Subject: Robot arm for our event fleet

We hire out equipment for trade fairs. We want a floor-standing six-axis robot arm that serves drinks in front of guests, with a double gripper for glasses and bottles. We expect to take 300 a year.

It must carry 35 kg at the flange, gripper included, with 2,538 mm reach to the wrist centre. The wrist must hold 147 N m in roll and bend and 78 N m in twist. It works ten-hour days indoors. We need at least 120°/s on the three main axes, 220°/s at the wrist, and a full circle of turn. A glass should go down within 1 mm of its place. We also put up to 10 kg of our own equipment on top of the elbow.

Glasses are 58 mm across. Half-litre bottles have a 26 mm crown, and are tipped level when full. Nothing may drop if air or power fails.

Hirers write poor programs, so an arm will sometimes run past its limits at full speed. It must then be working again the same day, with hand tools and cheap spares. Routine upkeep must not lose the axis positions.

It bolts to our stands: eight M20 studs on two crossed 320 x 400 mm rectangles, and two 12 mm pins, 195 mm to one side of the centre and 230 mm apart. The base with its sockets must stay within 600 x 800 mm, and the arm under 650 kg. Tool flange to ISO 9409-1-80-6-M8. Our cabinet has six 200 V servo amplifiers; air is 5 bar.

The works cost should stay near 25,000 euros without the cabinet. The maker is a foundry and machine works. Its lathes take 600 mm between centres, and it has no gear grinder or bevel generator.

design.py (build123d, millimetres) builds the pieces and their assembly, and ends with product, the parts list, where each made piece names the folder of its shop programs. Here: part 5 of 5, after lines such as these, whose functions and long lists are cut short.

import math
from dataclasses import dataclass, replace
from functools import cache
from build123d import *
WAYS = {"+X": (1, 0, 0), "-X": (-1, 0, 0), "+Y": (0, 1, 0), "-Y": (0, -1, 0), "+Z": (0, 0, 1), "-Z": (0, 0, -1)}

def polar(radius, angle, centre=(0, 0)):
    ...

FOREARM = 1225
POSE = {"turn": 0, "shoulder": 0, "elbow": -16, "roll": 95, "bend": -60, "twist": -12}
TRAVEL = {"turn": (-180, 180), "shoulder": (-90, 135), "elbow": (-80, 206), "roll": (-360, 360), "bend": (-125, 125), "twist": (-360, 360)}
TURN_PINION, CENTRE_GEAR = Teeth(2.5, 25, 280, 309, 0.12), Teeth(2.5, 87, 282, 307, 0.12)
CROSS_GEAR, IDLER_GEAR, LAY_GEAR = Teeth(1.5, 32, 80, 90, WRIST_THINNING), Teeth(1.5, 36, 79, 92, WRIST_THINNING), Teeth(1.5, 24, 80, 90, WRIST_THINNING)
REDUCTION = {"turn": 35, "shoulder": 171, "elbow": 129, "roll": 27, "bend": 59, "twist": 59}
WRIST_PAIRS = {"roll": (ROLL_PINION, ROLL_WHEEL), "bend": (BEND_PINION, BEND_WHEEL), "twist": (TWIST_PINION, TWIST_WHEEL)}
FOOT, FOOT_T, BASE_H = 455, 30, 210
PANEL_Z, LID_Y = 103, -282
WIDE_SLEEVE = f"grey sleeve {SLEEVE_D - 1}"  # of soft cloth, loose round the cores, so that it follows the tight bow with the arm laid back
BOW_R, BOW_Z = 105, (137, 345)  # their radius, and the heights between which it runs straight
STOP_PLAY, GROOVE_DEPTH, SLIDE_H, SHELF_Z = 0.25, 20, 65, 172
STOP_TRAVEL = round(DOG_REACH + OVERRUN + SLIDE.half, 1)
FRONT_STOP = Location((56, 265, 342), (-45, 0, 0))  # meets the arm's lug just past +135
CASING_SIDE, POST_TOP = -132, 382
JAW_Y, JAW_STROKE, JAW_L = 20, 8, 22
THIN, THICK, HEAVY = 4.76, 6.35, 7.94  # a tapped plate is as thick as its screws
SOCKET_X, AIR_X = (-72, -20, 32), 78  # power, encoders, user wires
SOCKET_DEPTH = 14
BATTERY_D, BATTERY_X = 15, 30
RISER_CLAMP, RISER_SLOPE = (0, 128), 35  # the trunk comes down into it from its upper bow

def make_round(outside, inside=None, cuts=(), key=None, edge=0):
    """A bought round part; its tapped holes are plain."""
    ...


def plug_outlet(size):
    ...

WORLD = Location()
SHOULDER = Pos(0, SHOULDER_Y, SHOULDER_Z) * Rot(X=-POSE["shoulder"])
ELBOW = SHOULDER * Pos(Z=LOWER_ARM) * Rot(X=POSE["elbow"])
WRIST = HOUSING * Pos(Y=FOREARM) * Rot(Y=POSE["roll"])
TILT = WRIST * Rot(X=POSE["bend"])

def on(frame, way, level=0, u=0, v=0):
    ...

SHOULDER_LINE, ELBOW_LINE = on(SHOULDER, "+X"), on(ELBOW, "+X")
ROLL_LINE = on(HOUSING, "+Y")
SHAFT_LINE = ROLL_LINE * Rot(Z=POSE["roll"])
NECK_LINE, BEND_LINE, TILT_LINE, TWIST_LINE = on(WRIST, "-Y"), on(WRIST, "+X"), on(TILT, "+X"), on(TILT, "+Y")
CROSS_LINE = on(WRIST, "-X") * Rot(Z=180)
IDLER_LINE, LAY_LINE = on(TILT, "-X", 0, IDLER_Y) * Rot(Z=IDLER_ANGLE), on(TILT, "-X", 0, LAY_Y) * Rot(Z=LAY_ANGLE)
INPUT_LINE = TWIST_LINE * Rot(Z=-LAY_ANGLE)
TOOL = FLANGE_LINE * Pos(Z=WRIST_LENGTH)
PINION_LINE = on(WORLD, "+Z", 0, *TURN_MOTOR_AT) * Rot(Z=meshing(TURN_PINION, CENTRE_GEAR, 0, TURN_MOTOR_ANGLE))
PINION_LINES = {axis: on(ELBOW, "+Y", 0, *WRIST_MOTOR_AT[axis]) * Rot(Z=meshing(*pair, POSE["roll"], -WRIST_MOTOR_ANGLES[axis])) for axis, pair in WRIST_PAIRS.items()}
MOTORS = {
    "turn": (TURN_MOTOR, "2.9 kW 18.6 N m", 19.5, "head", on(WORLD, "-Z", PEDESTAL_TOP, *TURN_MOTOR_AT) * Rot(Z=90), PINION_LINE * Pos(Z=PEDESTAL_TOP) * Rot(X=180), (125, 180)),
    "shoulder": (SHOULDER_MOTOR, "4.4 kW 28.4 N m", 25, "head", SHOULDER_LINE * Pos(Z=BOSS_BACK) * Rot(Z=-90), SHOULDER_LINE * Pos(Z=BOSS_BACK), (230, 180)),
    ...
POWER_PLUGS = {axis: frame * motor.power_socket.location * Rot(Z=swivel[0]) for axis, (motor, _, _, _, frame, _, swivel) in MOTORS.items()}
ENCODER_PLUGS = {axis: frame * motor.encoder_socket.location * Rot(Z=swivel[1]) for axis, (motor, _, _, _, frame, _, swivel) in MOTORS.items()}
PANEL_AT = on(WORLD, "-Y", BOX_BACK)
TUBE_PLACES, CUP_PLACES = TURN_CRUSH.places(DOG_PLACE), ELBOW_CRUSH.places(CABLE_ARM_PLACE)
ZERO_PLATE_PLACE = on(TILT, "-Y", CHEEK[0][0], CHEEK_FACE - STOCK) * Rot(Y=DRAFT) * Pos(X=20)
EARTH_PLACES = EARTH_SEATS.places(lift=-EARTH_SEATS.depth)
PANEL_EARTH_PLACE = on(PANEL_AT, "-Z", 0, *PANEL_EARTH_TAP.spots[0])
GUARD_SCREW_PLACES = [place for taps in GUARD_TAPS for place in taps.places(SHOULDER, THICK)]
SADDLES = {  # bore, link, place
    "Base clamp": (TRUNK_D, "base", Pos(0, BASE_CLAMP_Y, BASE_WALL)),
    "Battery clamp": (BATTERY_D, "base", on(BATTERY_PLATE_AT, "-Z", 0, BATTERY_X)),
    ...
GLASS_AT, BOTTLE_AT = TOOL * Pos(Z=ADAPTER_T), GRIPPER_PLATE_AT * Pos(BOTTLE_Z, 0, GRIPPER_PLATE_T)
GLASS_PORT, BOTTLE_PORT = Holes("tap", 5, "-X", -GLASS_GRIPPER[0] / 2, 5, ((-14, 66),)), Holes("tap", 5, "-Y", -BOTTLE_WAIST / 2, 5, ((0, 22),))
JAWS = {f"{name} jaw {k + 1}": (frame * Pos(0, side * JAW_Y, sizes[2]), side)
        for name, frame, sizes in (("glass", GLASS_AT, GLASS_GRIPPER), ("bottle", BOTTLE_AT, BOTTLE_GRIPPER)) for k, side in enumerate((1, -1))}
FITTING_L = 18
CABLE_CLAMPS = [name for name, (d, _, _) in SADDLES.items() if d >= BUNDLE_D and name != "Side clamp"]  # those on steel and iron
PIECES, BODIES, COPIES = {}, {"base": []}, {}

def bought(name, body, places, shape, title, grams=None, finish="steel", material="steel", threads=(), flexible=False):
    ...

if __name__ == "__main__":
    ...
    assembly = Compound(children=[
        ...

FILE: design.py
        *bought("Battery", "base", on(SADDLES["Battery clamp"][2], "+Y", -25, 0, BATTERY_D / 2 + 2), make_round((0, (BATTERY_D, 50)), edge=1), "primary backup battery 3.6 V 2 Ah, size AA, with lead and plug", 20,
                "#7a2a8a plastic"),  # Battery
    ])

    def at(frame, x=0, y=0, z=0):
        return [round(value, 4) for value in (frame * Pos(x, y, z)).position]

    def move(frame, x, y, z):
        return [round(value, 7) for value in (frame * Pos(x, y, z)).position - frame.position]

    def toward(frame, way="+Z"):
        return move(frame, *WAYS[way])

    def copies(*names):
        """A piece's name stands for all its copies."""
        return [copy for name in names for copy in COPIES.get(name, [name])]

    # ------------------------------------------------------------ joints and drives

    def hinge(name, parent, line, level, child=None, way="+Z"):
        limits = {"range": [end - POSE[name] for end in TRAVEL[name]]} if name in TRAVEL else {}
        return {"name": name, "type": "hinge", "on": parent, "moves": child or name, "at": at(line, z=level), "axis": toward(line, way), **limits}

    def reducer(follower, axis, *between):
        return {"follows": follower, "drive": axis, "ratio": REDUCTION[axis], "between": copies(*between), "unit": True}

    def geared(follower, driver, ratio, *between):
        return {"follows": follower, "drive": driver, "ratio": ratio, "between": copies(*between)}

    def motor(axis, *parts):
        name, number = ("Wrist", list(WRIST_PAIRS).index(axis) + 1) if axis in WRIST_PAIRS else (axis.capitalize(), 1)
        return [f"{name} motor {part}-{number}" for part in parts or ("frame", "rotor", "brake", "encoder")]

    joints = [
        hinge("turn", "base", WORLD, BASE_H, "head"), hinge("shoulder", "head", SHOULDER_LINE, 90, "arm", "-Z"), hinge("elbow", "arm", ELBOW_LINE, 85, "casing"),
        hinge("roll", "casing", ROLL_LINE, 475, "forearm"), hinge("bend", "forearm", BEND_LINE, 0, "wrist"), hinge("twist", "wrist", TWIST_LINE, 140, "flange"),
        hinge("centre gear", "head", WORLD, 230), hinge("turn rotor", "head", PINION_LINE, 480), hinge("shoulder rotor", "head", SHOULDER_LINE, -90, way="-Z"),
        hinge("elbow rotor", "casing", ELBOW_LINE, -50, way="-Z"), *[hinge(f"{axis} rotor", "casing", line, 55) for axis, line in PINION_LINES.items()],
        hinge("roll shaft", "casing", ROLL_LINE, 199), hinge("bend shaft", "forearm", ROLL_LINE, FOREARM - 63), hinge("twist shaft", "forearm", ROLL_LINE, FOREARM - 46),
        hinge("bend input", "forearm", BEND_LINE, 90), hinge("cross shaft", "forearm", CROSS_LINE, 57), hinge("idler", "wrist", IDLER_LINE, 85),
        hinge("lay shaft", "wrist", LAY_LINE, 57), hinge("twist input", "wrist", TWIST_LINE, 136),
        *[{"name": name, "type": "slide", "on": "flange", "moves": name, "at": at(frame), "axis": toward(frame, "-Y" if side > 0 else "+Y"), "range": [0, JAW_STROKE]}
          for name, (frame, side) in JAWS.items()],
        {**hinge("stop slide", "base", WORLD, BASE_H - GROOVE_DEPTH / 2), "range": [-STOP_TRAVEL, STOP_TRAVEL]},
    ]
    # The wrist is a differential: the roll also turns the bend and twist motors' gears, and the bend turns the idler round the cross gear.
    # The controller adds those turns to the motors'. Each couple here has its own axis as the only driver
    couples = [
        reducer("centre gear", "turn", "Turn centre gear", "Turn reducer carrier"),
        geared("turn rotor", "centre gear", -CENTRE_GEAR.count / TURN_PINION.count, "Turn pinion", "Turn centre gear"),
        reducer("shoulder rotor", "shoulder", "Shoulder input gear", "Shoulder reducer carrier"),
        reducer("elbow rotor", "elbow", "Elbow input gear", "Elbow reducer carrier"),
        reducer("roll shaft", "roll", "Roll reducer input", "Roll reducer carrier"),
        reducer("bend input", "bend", "Bend reducer input", "Bend reducer case"),
        geared("bend shaft", "bend input", 1, "Bend driving mitre", "Bend driven mitre"),
        reducer("twist input", "twist", "Twist reducer input", "Twist reducer carrier"),
        geared("lay shaft", "twist input", -1, "Cross mitre-2", "Twist driven mitre"),
        geared("idler", "lay shaft", -LAY_GEAR.count / IDLER_GEAR.count, "Idler gear", "Lay gear"),
        geared("cross shaft", "idler", -IDLER_GEAR.count / CROSS_GEAR.count, "Cross gear", "Idler gear"),
        geared("twist shaft", "cross shaft", 1, "Twist driving mitre", "Cross mitre-1"),
        *[geared(f"{axis} rotor", f"{axis} shaft", -wheel.count / pinion.count, f"{axis.capitalize()} pinion", f"{axis.capitalize()} gear") for axis, (pinion, wheel) in WRIST_PAIRS.items()],
    ]
    # Rated torque, peak torque and speed. A torque is the lesser of the reducer's and of the motor's through its gearing, at 80% (in the wrist 70%)
    # At full stretch with the payload the shoulder holds 3200 N m and the elbow 1000. The controller sets each move's acceleration by the torque that is left.
    # At top speed the motors turn at 3650, 3990, 3830, 3560, 3440 and 2930 rpm. They give 0.75 N m an ampere, so 4000 rpm raises 181 V of the 200.
    ratings = {"turn": (1800, 4380, 180), "shoulder": (3720, 9300, 140), "elbow": (1225, 3060, 178), "roll": (270, 660, 250), "bend": (270, 660, 250), "twist": (120, 300, 360)}
    drives = [{"joint": axis, "by": motor(axis, "frame", "rotor"), "rated": rated, "peak": peak, "speed": speed, "brake": True} for axis, (rated, peak, speed) in ratings.items()]
    drives[4]["with"], drives[5]["with"] = "roll", "bend"  # the twist motor turns with the roll as well
    # A gripper's spring closes both its jaws, with 45 N each on a glass and 120 N on a bottle, and air at 5 bar opens them. Each jaw is listed as a drive
    jaw_pairs = {name: [f"{name.split()[0].capitalize()} gripper-1", jaw] for name, jaw in zip(JAWS, copies("Glass jaw", "Bottle jaw"))}
    grips = {"glass": {"rated": 45, "peak": 55}, "bottle": {"rated": 120, "peak": 150}}
    drives += [{"joint": name, "by": pair, **grips[name.split()[0]], "speed": 60} for name, pair in jaw_pairs.items()]

    # ------------------------------------------------------------ fits

    pressed = {  # each piece, and what is pressed into or onto it
        "Turning head": ("Guide tube", "Turn seal", "Shoulder seal"), "Guide tube": ("Grommet",), "Lower arm": ("Core plug", "Nameplate rivet"), "Motor plate": ("Elbow seal",),
        "Elbow casing": ("Roll housing dowel", "Roll housing diamond dowel"), "Twist gear": ("Twist gear inner ring",), "Bend gear": ("Bend gear inner ring",), "Roll gear": ("Roll gear inner ring",), "Roll reducer carrier": ("Roll seal",),
        "Bend shaft-1": ("Steady bush-1", "Centre shaft seal"), "Bend shaft-2": ("Steady bush-2",), "Bend coupling": ("Steady inner ring",), "Forearm": ("Bend mitre seal", "End cap"),
        "Bend driving mitre": ("Bend mitre inner ring", "Twist mitre seal"), "Twist driving mitre": ("Twist mitre inner ring",),
        "Cross sleeve": ("Cheek inner ring",), "Cross mitre-1": ("Cross inner ring",), "Cross mitre-2": ("Lay inner ring",),
        "Tilting housing": ("Cheek seal", "Lay sleeve", "Idler pin"), "Idler gear": ("Idler outer ring",), "Twist reducer carrier": ("Carrier dowel",), "Tool flange": ("Flange dowel",),
    }
    bonded = {  # each piece, and what is set on it or in it with retaining compound, on the bench
        "Twist shaft-1": ("Twist coupling-1",), "Twist shaft-2": ("Twist coupling-2",), "Bend shaft-2": ("Bend coupling",), "Turn dog": ("Crush tube",), "Elbow stopper": ("Crush cup",),
    }
    bedded = {  # each seat, and the rings that slide into it with a mild retaining compound, against creep; the steady bearing floats, since the forearm grows more than the shafts
        "Elbow casing": ("Twist gear outer ring",), "Roll gear": ("Bend gear outer ring",), "Roll housing": ("Roll gear outer ring",), "Forearm": ("Bend mitre outer ring",),
        "Bend driving mitre": ("Twist mitre outer ring",), "Tilting housing": ("Cheek outer ring",), "Cross sleeve": ("Cross outer ring",), "Lay sleeve": ("Lay outer ring",), "Idler pin": ("Idler inner ring",),
    }
    joins = [[copy, *copies(host), kind] for kind, table in (("press", pressed), ("glue", bonded), ("glue", bedded)) for host, names in table.items() for copy in copies(*names)]
    joins += [["Zero plate-1", "Tilting housing-1", "glue"], ["Battery-1", "Battery clamp-1", "clamp"]]
    # Every screw and nut in or on a joint is class 12.9 and goes in with locking compound, which also seals the threads that open into grease.

    # ------------------------------------------------------------ order of assembly

    def first(*names):
        return {"put": copies(*names)}

    def put(frame, way, travel, *items):
        """One step for each item (a name, or a list that goes in together), all from the same side."""
        return [{"put": copies(*([item] if isinstance(item, str) else item)), "from": toward(frame, way), "travel": travel} for item in items]

    def group(name, *steps):
        return {"group": name, "steps": list(steps)}

    def bearing(name, number=1):
        return [f"{name} inner ring-{number}", f"{name} outer ring-{number}"]

    def unit(axis, *parts):
        return [f"{axis} reducer {part}" for part in ("case", "carrier", *parts)]

    def some(name, *numbers):
        return [f"{name}-{number}" for number in numbers]

    def clamped(name, screw, number):
        return put(SADDLES[name][2], "+Z", 200 if name == "Base clamp" else 15, name, some(screw, 2 * number + 1, 2 * number + 2))

    def stopper(block, tubes, places):
        return group(block.lower(), first(block), *[step for tube, place in zip(COPIES[tubes], places) for step in put(place, "+Z", 15, tube)])

    def cartridge(name, line, number):
        return group(f"{name} cartridge", first(f"Cross mitre-{number}"), *put(line, "+Z", 65, f"Cross shim-{number}", bearing(name), f"{name} sleeve", f"Bearing spacer-{number}", bearing(name, 2)),
                     *put(line, "+X", 10, f"Cross key-{number}"), *put(line, "+Z", 30, f"{name} gear", f"Gear nut-{number}"))

    power_copies = copies("Large power plug", "Power plug")
    order = [
        first("Base"),
        *put(WORLD, "+Z", 80, unit("Turn") + ["Turn centre gear"], "Turn case screw", "Guide tube O-ring", "Turn carrier O-ring", "Stop slide"),
        *put(WORLD, "+X", 15, "Small grease plug-4"),
        stopper("Turn dog", "Crush tube", TUBE_PLACES),
        group("head", first("Turning head"), *put(WORLD, "-Z", 90, "Guide tube", "@turn dog", "Dog screw"), *put(WORLD, "+Z", 30, "Turn seal", "Grommet-2", "Boss pad screw"), *put(WORLD, "-X", 30, "Shoulder seal")),
        *put(WORLD, "+Z", 160, "@head", "Head screw", "Buffer-1", "Grease outlet plug-1", "Riser bracket", "Head bracket", "Head bracket screw"),
        *put(FRONT_STOP, "+Z", 20, "Buffer-2"), *put(WORLD, "-Z", 20, "Grommet-1"),
        group("shoulder reducer", first(*unit("Shoulder")), *put(WORLD, "-X", 40, "Shoulder O-ring")),
        *put(WORLD, "+X", 60, "@shoulder reducer", "Shoulder case screw"),
        *put(WORLD, "-X", 15, "Grease inlet plug-1"), *put(WORLD, "+Y", 15, "Grease inlet plug-2"), *put(WORLD, "-Y", 15, "Grease outlet plug-2"),
        *[group(f"{axis} drive", first(*motor(axis)), *put(MOTORS[axis][5], "+X", 15, key), *put(MOTORS[axis][5], "+Z", 110, *gear)) for axis, key, gear in (
            ("turn", "Large motor key-1", ("Turn pinion", "Turn pinion washer", "Turn pinion screw")),
            ("shoulder", "Large motor key-2", ("Shoulder input gear", "Shoulder sealing ring", "Shoulder gear screw")),
            ("elbow", "Elbow motor key", ("Elbow input gear", "Elbow sealing ring", "Elbow gear screw")),
            *[(axis, f"Wrist motor key-{k}", (f"{axis.capitalize()} pinion", f"Pinion washer-{k}", f"{axis.capitalize()} pinion screw", f"Wrist motor O-ring-{k}"))
              for k, axis in enumerate(WRIST_PAIRS, 1)])],
        *put(WORLD, "-X", 190, "@shoulder drive", "Shoulder motor screw"), *put(WORLD, "+Z", 170, "@turn drive", "Turn motor screw"),
        group("lower arm", first("Lower arm"), *put(SHOULDER, "-X", 30, "Core plug", "Zero pointer", "Pointer screw"), *put(SHOULDER, "-Y", 20, "Nameplate", "Nameplate rivet", "Arm pad screw"),
              *put(SHOULDER, "+X", 15, some("Grease outlet plug", 3, 4))),
        *put(SHOULDER, "+X", 130, "Shoulder carrier O-ring", "@lower arm", "Arm washer", "Shoulder large screw", "Shoulder small screw"),
        group("elbow reducer", first(*unit("Elbow")), *put(ELBOW, "-X", 30, "Elbow O-ring"), *put(ELBOW, "+X", 10, "Elbow carrier O-ring")),
        stopper("Elbow stopper", "Crush cup", CUP_PLACES),
        group("casing", first("Elbow casing"), *put(ELBOW, "+X", 100, "@elbow reducer", "Elbow case screw", "@elbow stopper", "Stopper screw"),
              *put(ELBOW, "-X", 180, "Motor plate O-ring", "Motor plate", "Motor plate screw", "Elbow seal"), *put(ELBOW, "-X", 140, "Small grease plug-1", "@elbow drive", "Elbow motor screw")),
        *put(ELBOW, "-X", 40, "@casing"), *put(SHOULDER, "+X", 100, "Elbow carrier screw"),
        group("bend gear", first("Bend gear"), *put(ROLL_LINE, "-Z", 15, "Thrust cage"), *put(ROLL_LINE, "+Z", 25, bearing("Bend gear"), bearing("Bend gear", 2), "Bend gear circlip")),
        group("roll gear", first("Roll gear"), *put(ROLL_LINE, "+Z", 35, bearing("Roll gear"), bearing("Roll gear", 2), "Roll gear circlip"), *put(ROLL_LINE, "-Z", 30, "@bend gear")),
        group("roll housing", first("Roll housing"), *put(ROLL_LINE, "-Z", 40, "@roll gear")),
        group("twist gear", first("Twist gear"), *put(ROLL_LINE, "-Z", 20, bearing("Twist gear"))),
        *put(ROLL_LINE, "+Z", 90, "@twist gear", "Roll housing dowel", "Roll housing diamond dowel", "Roll housing O-ring", "@roll housing", "Roll housing screw"),
        *put(ELBOW, "+X", 15, "Small grease plug-2"), *put(ELBOW, "-X", 15, "Small grease plug-3"),
        group("roll reducer", first(*unit("Roll", "input")), *put(ROLL_LINE, "-Z", 25, "Roll O-ring"), *put(SHAFT_LINE, "-X", 15, "Wrist outlet plug-1")),
        *put(ROLL_LINE, "+Z", 280, "Roll shaft", "@roll reducer", "Roll case screw"),
        *[group(f"twist shaft {k}", first(f"Twist shaft-{k}"), *put(ROLL_LINE, "+Z", 30, f"Twist coupling-{k}")) for k in (1, 2)],
        # The centre shaft's seal and the roll seal go on after their shafts, over a thin sleeve that covers the spline and is then drawn off its free end.
        group("rear shafts", first("Bend shaft-1"), *put(ROLL_LINE, "-Z", 25, "Steady bush-1"), *put(ROLL_LINE, "+Z", 35, "Bend shaft O-ring-1"), *put(ROLL_LINE, "+Z", 530, "@twist shaft 1"),
              *put(ROLL_LINE, "-Z", 50, "Centre shaft seal")),
        *put(ROLL_LINE, "+Z", 400, "@rear shafts"), *put(ROLL_LINE, "+Z", 150, "Roll seal"),
        group("front shafts", first("Bend shaft-2"), *put(ROLL_LINE, "-Z", 60, "Bend coupling", "Steady bush-2", bearing("Steady")), *put(ROLL_LINE, "+Z", 35, "Bend shaft O-ring-2"),
              *put(ROLL_LINE, "+Z", 530, "@twist shaft 2")),
        group("twist mitre", first("Twist driving mitre"), *put(NECK_LINE, "+Z", 80, bearing("Twist mitre"), "Twist collar", bearing("Twist mitre", 2), "Twist mitre circlip")),
        group("driving mitres", first("Bend driving mitre"), *put(NECK_LINE, "-Z", 85, "Twist mitre seal", "@twist mitre"), *put(NECK_LINE, "+X", 15, "Twist collar screw"),
              *put(NECK_LINE, "+Z", 90, bearing("Bend mitre"), "Bend collar", bearing("Bend mitre", 2), "Bend mitre circlip")),
        group("bend mitre", first("Bend driven mitre"), *put(BEND_LINE, "+Z", 45, "Bend shim"), *put(BEND_LINE, "+X", 10, "Bend key")),
        group("bend reducer", first(*unit("Bend", "input")), *put(BEND_LINE, "-Z", 50, "@bend mitre", "Bend carrier O-ring"), *put(BEND_LINE, "+Z", 25, "Bend input washer", "Bend input screw")),
        group("input mitre", first("Twist driven mitre"), *put(INPUT_LINE, "+X", 10, "Twist key")),
        # Carrier and flange get their pins on the bench, each with its back on the press's anvil, so that no bearing takes the force.
        group("twist reducer", first(*unit("Twist", "input")), *put(TWIST_LINE, "+Z", 20, "Carrier dowel"), *put(TWIST_LINE, "-Z", 35, "Twist O-ring", "@input mitre"),
              *put(TWIST_LINE, "+Z", 25, "Twist input washer", "Twist input screw")),
        group("tool flange", first("Tool flange"), *put(TWIST_LINE, "+Z", 20, "Flange dowel")),
        cartridge("Cross", CROSS_LINE, 1), cartridge("Lay", LAY_LINE, 2),
        group("idler", first("Idler gear"), *put(IDLER_LINE, "-Z", 20, bearing("Idler", 2), bearing("Idler"))),
        group("wrist", first("Forearm"), *put(WRIST, "+Y", 190, "Bend mitre seal", "@driving mitres"), *put(WRIST, "+Z", 30, "Bend collar screw"),
              *put(WRIST, "-Y", 700, "@front shafts"), *put(WRIST, "+Y", 20, "End cap"), *put(WRIST, "-Z", 15, "Wrist outlet plug-2"),
              *put(TILT, "+Y", 220, "Tilting housing"), *put(TILT, "+X", 90, "@bend reducer", "Bend carrier screw"),
              *put(TILT, "-X", 70, "Cross sleeve O-ring", "@Cross cartridge", "Cross sleeve screw", "Cheek seal", bearing("Cheek"), "@Lay cartridge", "Idler pin", "@idler", "Idler circlip"),
              # The cheek bearing has centred the housing, within the play of its ring on the reducer, before these screws clamp it.
              *put(TILT, "+X", 90, "Bend cover O-ring", "Bend cover", "Bend cover screw", "Wrist grease plug-1"), *put(ZERO_PLATE_PLACE, "+Z", 5, "Zero plate"),
              *put(TILT, "-X", 45, "Cover gasket", "Gear cover", "Gear cover screw", "Wrist grease plug-2"), *put(TILT, "+Z", 20, "Wrist grease plug-3"),
              *put(TILT, "+Y", 45, "@twist reducer", "Twist cover", "Twist cover screw", "Twist carrier O-ring", "@tool flange", "Tool flange screw", "Wrist outlet plug-3")),
        *put(WRIST, "+Y", 200, "@wrist"),  # the wheels are still free, and are turned through the motors' bores until first the twist and then the bend spline enters
        *[{"put": COPIES["Forearm screw"][3 * k:3 * k + 3], "path": [move(SHAFT_LINE, 0, 0, 85), move(SHAFT_LINE, *polar(60, 45 + 90 * k), 0)]} for k in range(4)],
        *put(ROLL_LINE, "-Z", 110, "@roll drive", "@bend drive", "@twist drive", "Wrist motor screw"),
        *put(SHOULDER, "+X", 25, "Cable guard", "Guard screw"), *put(ELBOW, "+X", 22, "Elbow bracket", "Elbow bracket screw"),
        *put(ELBOW, "-X", 45, "Cable stay", "Stay screw", "Gripper valve", "User socket", "Side unit screw"),
        group("panel", first("Connector panel"), *put(PANEL_AT, "+Z", 30, "Power socket", "Panel socket", "Socket screw", "Air inlet"),
              *put(PANEL_AT, "-Z", 25, "Air inlet nut", "Panel earth screw")),
        *put(ELBOW, "+Z", 50, "Equipment rail", "Rail end screw", "Rail screw"),
        group("top plate", first("Top plate"), *clamped("Top clamp", "Cable clamp screw", CABLE_CLAMPS.index("Top clamp"))),
        *put(ELBOW, "+Z", 50, "@top plate", "Top plate screw"), *clamped("Pedestal clamp", "Small clamp screw", 1), *put(WORLD, "+Z", 200, "Earth screw"),
        *[step for k, name in enumerate(CABLE_CLAMPS) if name != "Top clamp" for step in clamped(name, "Cable clamp screw", k)], *clamped("Side clamp", "Side clamp screw", 0),
        *[step for plug, place in zip(copies("Encoder plug", *power_copies), [*ENCODER_PLUGS.values(), *POWER_PLUGS.values()]) for step in put(place, "+Z", 12, plug)],
        *put(PANEL_AT, "+Z", 30, "@panel", "Panel screw"), *put(WORLD, "-Z", 20, "Base cover", "Base cover screw"),
        {"put": ["Box lid-1"], "path": [[0, 0, 10], [0, -40, 0]]}, *put(WORLD, "+Z", 25, "Lid screw"),
        group("battery plate", first("Battery plate"), *put(WORLD, "-Z", 15, "Standoff", "Battery board", "Board screw"), *clamped("Battery clamp", "Battery clamp screw", 0), *put(WORLD, "+Y", 40, "Battery")),
        *put(WORLD, "+Z", 40, "@battery plate", "Battery plate screw"),
        group("bottle gripper", first("Bottle gripper", "Bottle jaw"), *put(BOTTLE_AT, "-Z", 25, "Gripper plate", "Bottle gripper screw"),
              *put(BOTTLE_AT, "+X", 30, "Bottle finger", "Bottle finger screw"), *put(BOTTLE_AT, "-Y", 10, "Hose fitting-2")),
        group("glass gripper", first("Glass gripper", "Glass jaw"), *put(TOOL, "-Z", 30, "Gripper adapter", "Glass gripper screw")),
        *put(TOOL, "+Z", 150, "@glass gripper", "Adapter screw"), *put(TOOL, "+X", 30, "Glass finger", "Glass finger screw", "@bottle gripper", "Gripper plate screw"),
        *put(TOOL, "-X", 10, "Hose fitting-1"), *clamped("Hose clamp", "Small clamp screw", 0),
    ]

    # ------------------------------------------------------------ wiring
    # The cabinet holds the supplies, the six amplifiers, the stop button and its two contactors; the wiring ends at the base's sockets.
    # Socket 1: 200 V from each amplifier to its motor (U, V, W, earth; 25, 38, 16 and 3 x 7 A at rated torque).
    # The shoulder's 16 mm2 bear 43 A in the bundle with all the other phases loaded too. Its contacts bear 70 A without end, and its peak of 91 A for seconds.
    # Socket 2: 5 V, 0.15 A, a serial pair and a screen contact for each encoder, and 24 V, 1 A from the brake unit to each brake. The battery board's 3.6 V joins each screened cable there.
    # Socket 3: 23 user wires and an earth to the elbow's socket, 24 V, 0.1 A to each coil of the gripper valve, and its pressure switch's input. Air inlet: 5 bar to that valve.
    # A coil lets air open its gripper. Without air or power the springs keep their grip, and the pressure switch halts the program.
    # The harness is crimped, numbered and tested on the bench, drawn down through the guide tube, and pinned into the sockets while the panel hangs on its tails.
    # From the base clamp to the riser clamp nothing holds the trunk: its cores lie untied in a slack sleeve, and twist over that whole length.
    # Cable grease on the cores and on the sleeve lets them slip on each other, and in the guide tube and its grommets.

    def end(host, by, place, **more):
        return {"on": host, "by": by, "at": at(place), "out": toward(place), **more}

    def ring(screw, place, size, way):
        """A ring terminal under that screw's toothed washer."""
        return {"on": screw, "by": f"ring M{size}", "at": at(place), "out": toward(place, way), "row": toward(place)}

    def hold(name):
        d, _, place = SADDLES[name]
        return {"by": f"{name}-1", "at": at(place, z=d / 2 + 2), "along": toward(place, "+Y")}

    def run(cover, *stations):
        """Ends, holds and free lengths in turn; (frame, x, y, z) is a point that the fitter leads it through."""
        via = [at(*station) if isinstance(station, tuple) else station for station in stations]
        return {"via": via, "cover": cover} if cover else via

    phases = {"turn": (8, 25), "shoulder": (16, 38), "elbow": (3.5, 16), "roll": (1.25, 7), "bend": (1.25, 7), "twist": (1.25, 7)}  # mm2, A
    inserts = {  # socket, x, height above its middle, contacts in use, and their rating; the last of the mains contacts is the frame's earth
        "shoulder mains": ("Power socket-1", SOCKET_X[0], -34, 4, 70), "mains": ("Power socket-1", SOCKET_X[0], 0, 9, 40), "wrist mains": ("Power socket-1", SOCKET_X[0], 34, 12, 16),
        "signal": ("Panel socket-1", SOCKET_X[1], 0, 54, 10), "user": ("Panel socket-2", SOCKET_X[2], 0, 28, 10),
    }
    modules = {"turn": ("mains", 0), "shoulder": ("shoulder mains", 0), "elbow": ("mains", 4), "roll": ("wrist mains", 0), "bend": ("wrist mains", 4), "twist": ("wrist mains", 8)}  # and the contacts before
    ends = {name: end("Connector panel-1", f"heavy-duty {pins}", on(PANEL_AT, "-Z", THIN - SOCKET_DEPTH, x, PANEL_Z + up), drawn=socket, amps=amps, keyed="coding pins", fitted_in_place=True)
            for name, (socket, x, up, pins, amps) in inserts.items()}
    ends.update({
        "air": end("Air inlet-1", "fitting", on(PANEL_AT, "-Z", THIN - 20, AIR_X, PANEL_Z)),
        "earth": ring("Earth screw-1", EARTH_PLACES[0], 6, "+X"), "arm stud": ring("Earth screw-2", EARTH_PLACES[1], 6, "+X"), "arm earth": ring("Guard screw-3", GUARD_SCREW_PLACES[2], 8, "-Y"),
        "backup": {"board": "Battery board-1", "ref": "J3"},
        "elbow socket": end("User socket-1", "Nano-Fit 2x12", on(ELBOW, "-Y", 132, CASING_SIDE - 16, 104), row=toward(ELBOW)),
        "valve coils": end("Gripper valve-1", "M8 4", on(ELBOW, "-Y", 118, CASING_SIDE - 20, 222)),
        "valve air": end("Gripper valve-1", "fitting", on(ELBOW, "-Y", 118, CASING_SIDE - 20, 194)),
    })
    wires = [["PE", "mains.9", "earth.1", "16 mm2 PTFE flex green-yellow"], ["PE", "arm stud.1", "arm earth.1", "2.5 mm2 PTFE flex green-yellow"],
             ["User PE", "user.24", "elbow socket.24", "0.5 mm2 PTFE flex green-yellow"],
             *[[f"User {k}", f"user.{k}", f"elbow socket.{k}", "0.5 mm2 PTFE flex white", 1] for k in range(1, 24)],
             *[[net, f"user.{24 + k}", f"valve coils.{k}", f"0.2 mm2 PTFE flex {colour}", 0.2] for k, (net, colour) in enumerate((("Free glass", "brown"), ("Free bottle", "black"), ("Valve 0V", "blue"), ("Air on", "white")), 1)]]
    cables = [{"kind": "black PU hose 8x5", "d": 8, "from": "air", "to": "valve air"}]
    encoder_cores = (("5V", "red", 0.15), ("0V", "black", 0.15), ("data +", "blue", 0.15), ("data -", "white", 0.15), ("BAT", "orange", 0.001), ("GND", "grey", 0.001), ("screen", "screen", 0))

    for k, (axis, (size, amps)) in enumerate(phases.items()):
        plug, (module, before) = MOTORS[axis][0].plug, modules[axis]
        ends[f"{axis} power"] = end(*motor(axis, "frame"), f"M{plug} 6", POWER_PLUGS[axis] * plug_outlet(plug).location, drawn=power_copies[k], keyed="lead length and axis label")
        ends[f"{axis} encoder"] = end(*motor(axis, "encoder"), "M17 8", ENCODER_PLUGS[axis] * plug_outlet(17).location, drawn=COPIES["Encoder plug"][k], keyed="lead length and axis label")
        wires += [[f"{axis} {net}", f"{module}.{before + pin}", f"{axis} power.{pin}", f"{size} mm2 PTFE flex {colour}", load]
                  for pin, (net, colour, load) in enumerate((("U", "red", amps), ("V", "white", amps), ("PE", "green-yellow", 0), ("W", "black", amps)), 1)]
        wires += [[f"{axis} {net}", f"signal.{7 * len(phases) + 2 * k + pin}", f"{axis} power.{4 + pin}", f"0.5 mm2 PTFE flex {colour}", 1] for pin, (net, colour) in enumerate((("brake +", "yellow"), ("brake -", "blue")), 1)]
        wires += [[net, f"backup.{2 * k + pin}", f"signal.{7 * k + 4 + pin}", f"0.2 mm2 PTFE {colour}", load] for pin, (net, colour, load) in enumerate(encoder_cores[4:6], 1)]
        cables.append({"kind": "6x0.2 screened robot cable", "from": "signal", "to": f"{axis} encoder", "cores": [
            [net if net in ("BAT", "GND") else f"{axis} {net}", str(7 * k + pin), str(pin), colour, load] for pin, (net, colour, load) in enumerate(encoder_cores, 1)]})

    bows = [(WORLD, 0, *polar(BOW_R, angle, (-BOW_R, z))) for z, angles in zip(BOW_Z, ((-90, -60, -30, 0), (0, 30, 60, 90, 90 + RISER_SLOPE))) for angle in angles]
    harnesses = [{
        "name": "Arm", "after": "Rail screw-1", "ends": ends, "wires": wires, "cables": cables,
        "holds": {**{name: hold(name) for name in (*CABLE_CLAMPS, "Side clamp", "Pedestal clamp")},
                  "upper fork": {"at": at(ELBOW, -155, -165, 300), "along": move(ELBOW, 0, -0.8, -0.6)}, "lower fork": {"at": at(ELBOW, -150, -205, 175), "along": move(ELBOW, 0, 0.4, -0.9)}},
        "runs": [
            *[run(None if name == "air" else "sleeve", name, length, (WORLD, x, -305, z), "Base clamp") for name, length, x, z in (
                ("shoulder mains", 220, -65, 95), ("mains", 240, -60, 120), ("wrist mains", 265, -55, 145), ("signal", 230, -15, 122), ("user", 230, 30, 122), ("air", 235, 70, 118))],
            run(None, "mains", 220, (WORLD, -45, -300, 60), "earth"), run(None, "arm stud", 115, (WORLD, -20, -288, 25), "Base clamp"),
            run("sleeve", "backup", 240, (WORLD, 20, -260, 130), "signal"),
            run("sleeve", "Base clamp", 760, *bows, "Riser clamp"),
            run("sleeve", "Riser clamp", 205, (WORLD, -25, -250, 390), "turn power"),
            run("sleeve", "Riser clamp", 400, (WORLD, 5, -285, 450), (WORLD, -10, -180, 570), "turn encoder"),
            run("sleeve", "Riser clamp", 435, (WORLD, -40, -245, 360), (WORLD, -200, -190, 345), "Pedestal clamp"),
            run("sleeve", "Pedestal clamp", 160, (WORLD, -235, 50, 365), "shoulder power"),
            run("sleeve", "Pedestal clamp", 200, (WORLD, -235, 45, 410), "shoulder encoder"),
            run("grey sleeve", "Riser clamp", 490, (WORLD, 55, -270, 345), (WORLD, 220, -220, 295), "Head clamp"),
            run(WIDE_SLEEVE, "Head clamp", 580, (SHOULDER, 275, -45, 0), "Lower clamp"),
            run(WIDE_SLEEVE, "Lower clamp", 520, "Upper clamp"),
            run(None, "Upper clamp", 180, "arm earth"),
            run("grey sleeve", "Upper clamp", 780, (SHOULDER, 310, -70, 1060), "Elbow clamp"),
            run("grey sleeve", "Elbow clamp", 270, (ELBOW, 205, 350, 165), "Side clamp", 385, (ELBOW, 105, 210, 315), (ELBOW, 90, 120, 360), "Top clamp"),
            run("grey sleeve", "Top clamp", 240, (ELBOW, -120, 55, 364), "Stay clamp"),
            run("sleeve", "Stay clamp", 130, "upper fork", 140, "lower fork"),
            run("sleeve", "upper fork", 260, (ELBOW, -175, -175, 235), "bend power"),
            run("sleeve", "upper fork", 295, (ELBOW, -125, -180, 228), "bend encoder"),
            *[run("sleeve", "lower fork", length, name) for name, length in (("twist power", 205), ("twist encoder", 135), ("elbow power", 195), ("elbow encoder", 215))],
            run("sleeve", "lower fork", 430, (ELBOW, -90, -150, 140), (ELBOW, 50, -120, 300), "roll power"),
            run("sleeve", "lower fork", 360, (ELBOW, -90, -160, 130), (ELBOW, 50, -145, 255), "roll encoder"),
            run("sleeve", "lower fork", 370, (ELBOW, -160, -100, 105), "elbow socket"),
            run("sleeve", "lower fork", 335, (ELBOW, -170, -140, 150), (ELBOW, -160, -30, 220), "valve coils"),
            run(None, "lower fork", 365, (ELBOW, -175, -130, 135), (ELBOW, -165, 0, 190), "valve air"),
        ],
    }, {
        "name": "Panel earth", "after": "Earth screw-3",
        "ends": {"base": ring("Earth screw-3", EARTH_PLACES[2], 6, "+X"), "panel": ring("Panel earth screw-1", PANEL_EARTH_PLACE, 5, "-X")},
        "runs": [run(None, "base", 220, (WORLD, 40, -310, 25), "panel")],
        "wires": [["PE", "base.1", "panel.1", "16 mm2 PTFE flex green-yellow"]],
    }, {
        "name": "Battery", "after": "Battery-1",
        "ends": {"cell": end("Battery-1", "lead", on(SADDLES["Battery clamp"][2], "+Y", 25, 0, BATTERY_D / 2 + 2)), "board": {"board": "Battery board-1", "ref": "J1"}},
        "runs": [run("twisted", "cell", 90, "board")],
        "wires": [["CELL1", "cell.1", "board.1", "AWG24 red", 0.001], ["GND", "cell.2", "board.2", "AWG24 black", 0.001]],
    }, {
        "name": "Gripper air", "after": "Hose fitting-1",
        "ends": {"glass port": end("Gripper valve-1", "fitting", on(ELBOW, "+Y", 174, CASING_SIDE - 14, 186)), "bottle port": end("Gripper valve-1", "fitting", on(ELBOW, "+Y", 174, CASING_SIDE - 26, 186)),
                 "glass": end("Hose fitting-1", "fitting", *GLASS_PORT.places(GLASS_AT, FITTING_L)), "bottle": end("Hose fitting-2", "fitting", *BOTTLE_PORT.places(BOTTLE_AT, FITTING_L))},
        "holds": {"coil tie": {"tie": "Cable stay-1", "at": at(ELBOW, CASING_SIDE - THICK - 8, 100, 330), "along": toward(ELBOW, "+Y")}, "Hose clamp": hold("Hose clamp")},
        "runs": [
            *[run(None, f"{name} port", 300, (ELBOW, x, 245, 260), "coil tie") for name, x in (("glass", -150), ("bottle", -160))],
            run(None, "coil tie", 1370, (ELBOW, -190, 30, 260), (ELBOW, -205, 120, 170), (ELBOW, -120, 380, 245), (ELBOW, -30, 600, 292), (ELBOW, 5, 850, 270), "Hose clamp"),
            *[run(None, "Hose clamp", length, (TILT, -120, 20, 40), (TILT, -30, 110, 110), (TILT, 160, 170, 90), (TILT, 150, 250, 50), name) for name, length in (("glass", 1110), ("bottle", 1180))],
        ],
        "cables": [{"kind": "white PU hose 6x4", "d": 6, "from": f"{name} port", "to": name} for name in ("glass", "bottle")],
    }]
    product = {
        "name": "Six-axis handling robot, 35 kg at 2538 mm, with a double gripper",
        "yearly": 300,
        "pieces": PIECES, "bodies": BODIES, "joins": joins, "joints": joints, "couples": couples, "drives": drives, "order": order, "harnesses": harnesses,
        "stops": [{"joint": name, "at": end, "between": pair} for name, pair in jaw_pairs.items() for end in (0, JAW_STROKE)]
                 + [{"joint": "stop slide", "at": end, "between": ["Stop slide-1", "Base-1"]} for end in (-STOP_TRAVEL, STOP_TRAVEL)],
        "followers": [{"joint": "stop slide", "between": copies("Stop slide", "Crush tube"), "pushed": True}],
        "tools": [{"on": "Tool flange-1", "at": at(TOOL), "payload_kg": 35}],
        "stands": False, "mounted": ["Base-1"],
        "show": [
            {"move": {"turn": -45, "shoulder": 22, "elbow": 4, "roll": -15, "bend": 25, "twist": 0}, "seconds": 1.4},
            {"move": {name: JAW_STROKE for name in JAWS}, "seconds": 0.4},
            {"move": {"turn": 50, "shoulder": -12, "elbow": -14, "roll": 10, "bend": 125}, "seconds": 2},
            {"move": {"twist": 100}, "seconds": 0.8},
            {"move": {"turn": 0, "shoulder": 0, "elbow": 0, "roll": 0, "bend": 0, "twist": 0}, "seconds": 1.6},
            {"move": {name: 0 for name in JAWS}, "seconds": 0.4},
        ],
        "spec": {
            "grams": 573000,
            "mates": [["Tool flange-1", "PCD 80"]],
            "loads": [{"on": "Tool flange-1", "newtons": 343, "way": [0, 0, -1], "at": at(TOOL)}, {"on": "Top plate-1", "newtons": 98, "way": [0, 0, -1]},
                      *[{"joint": axis, "newton_metres": moment} for axis, moment in (("roll", 147), ("bend", 147), ("twist", 78))]],
            "flows": [{"of": "air", "bar": 5, "in": at(PANEL_AT, AIR_X, PANEL_Z), "out": at(*port.places(frame)), "bore": 2.5} for port, frame in ((GLASS_PORT, GLASS_AT), (BOTTLE_PORT, BOTTLE_AT))],
        },
    }
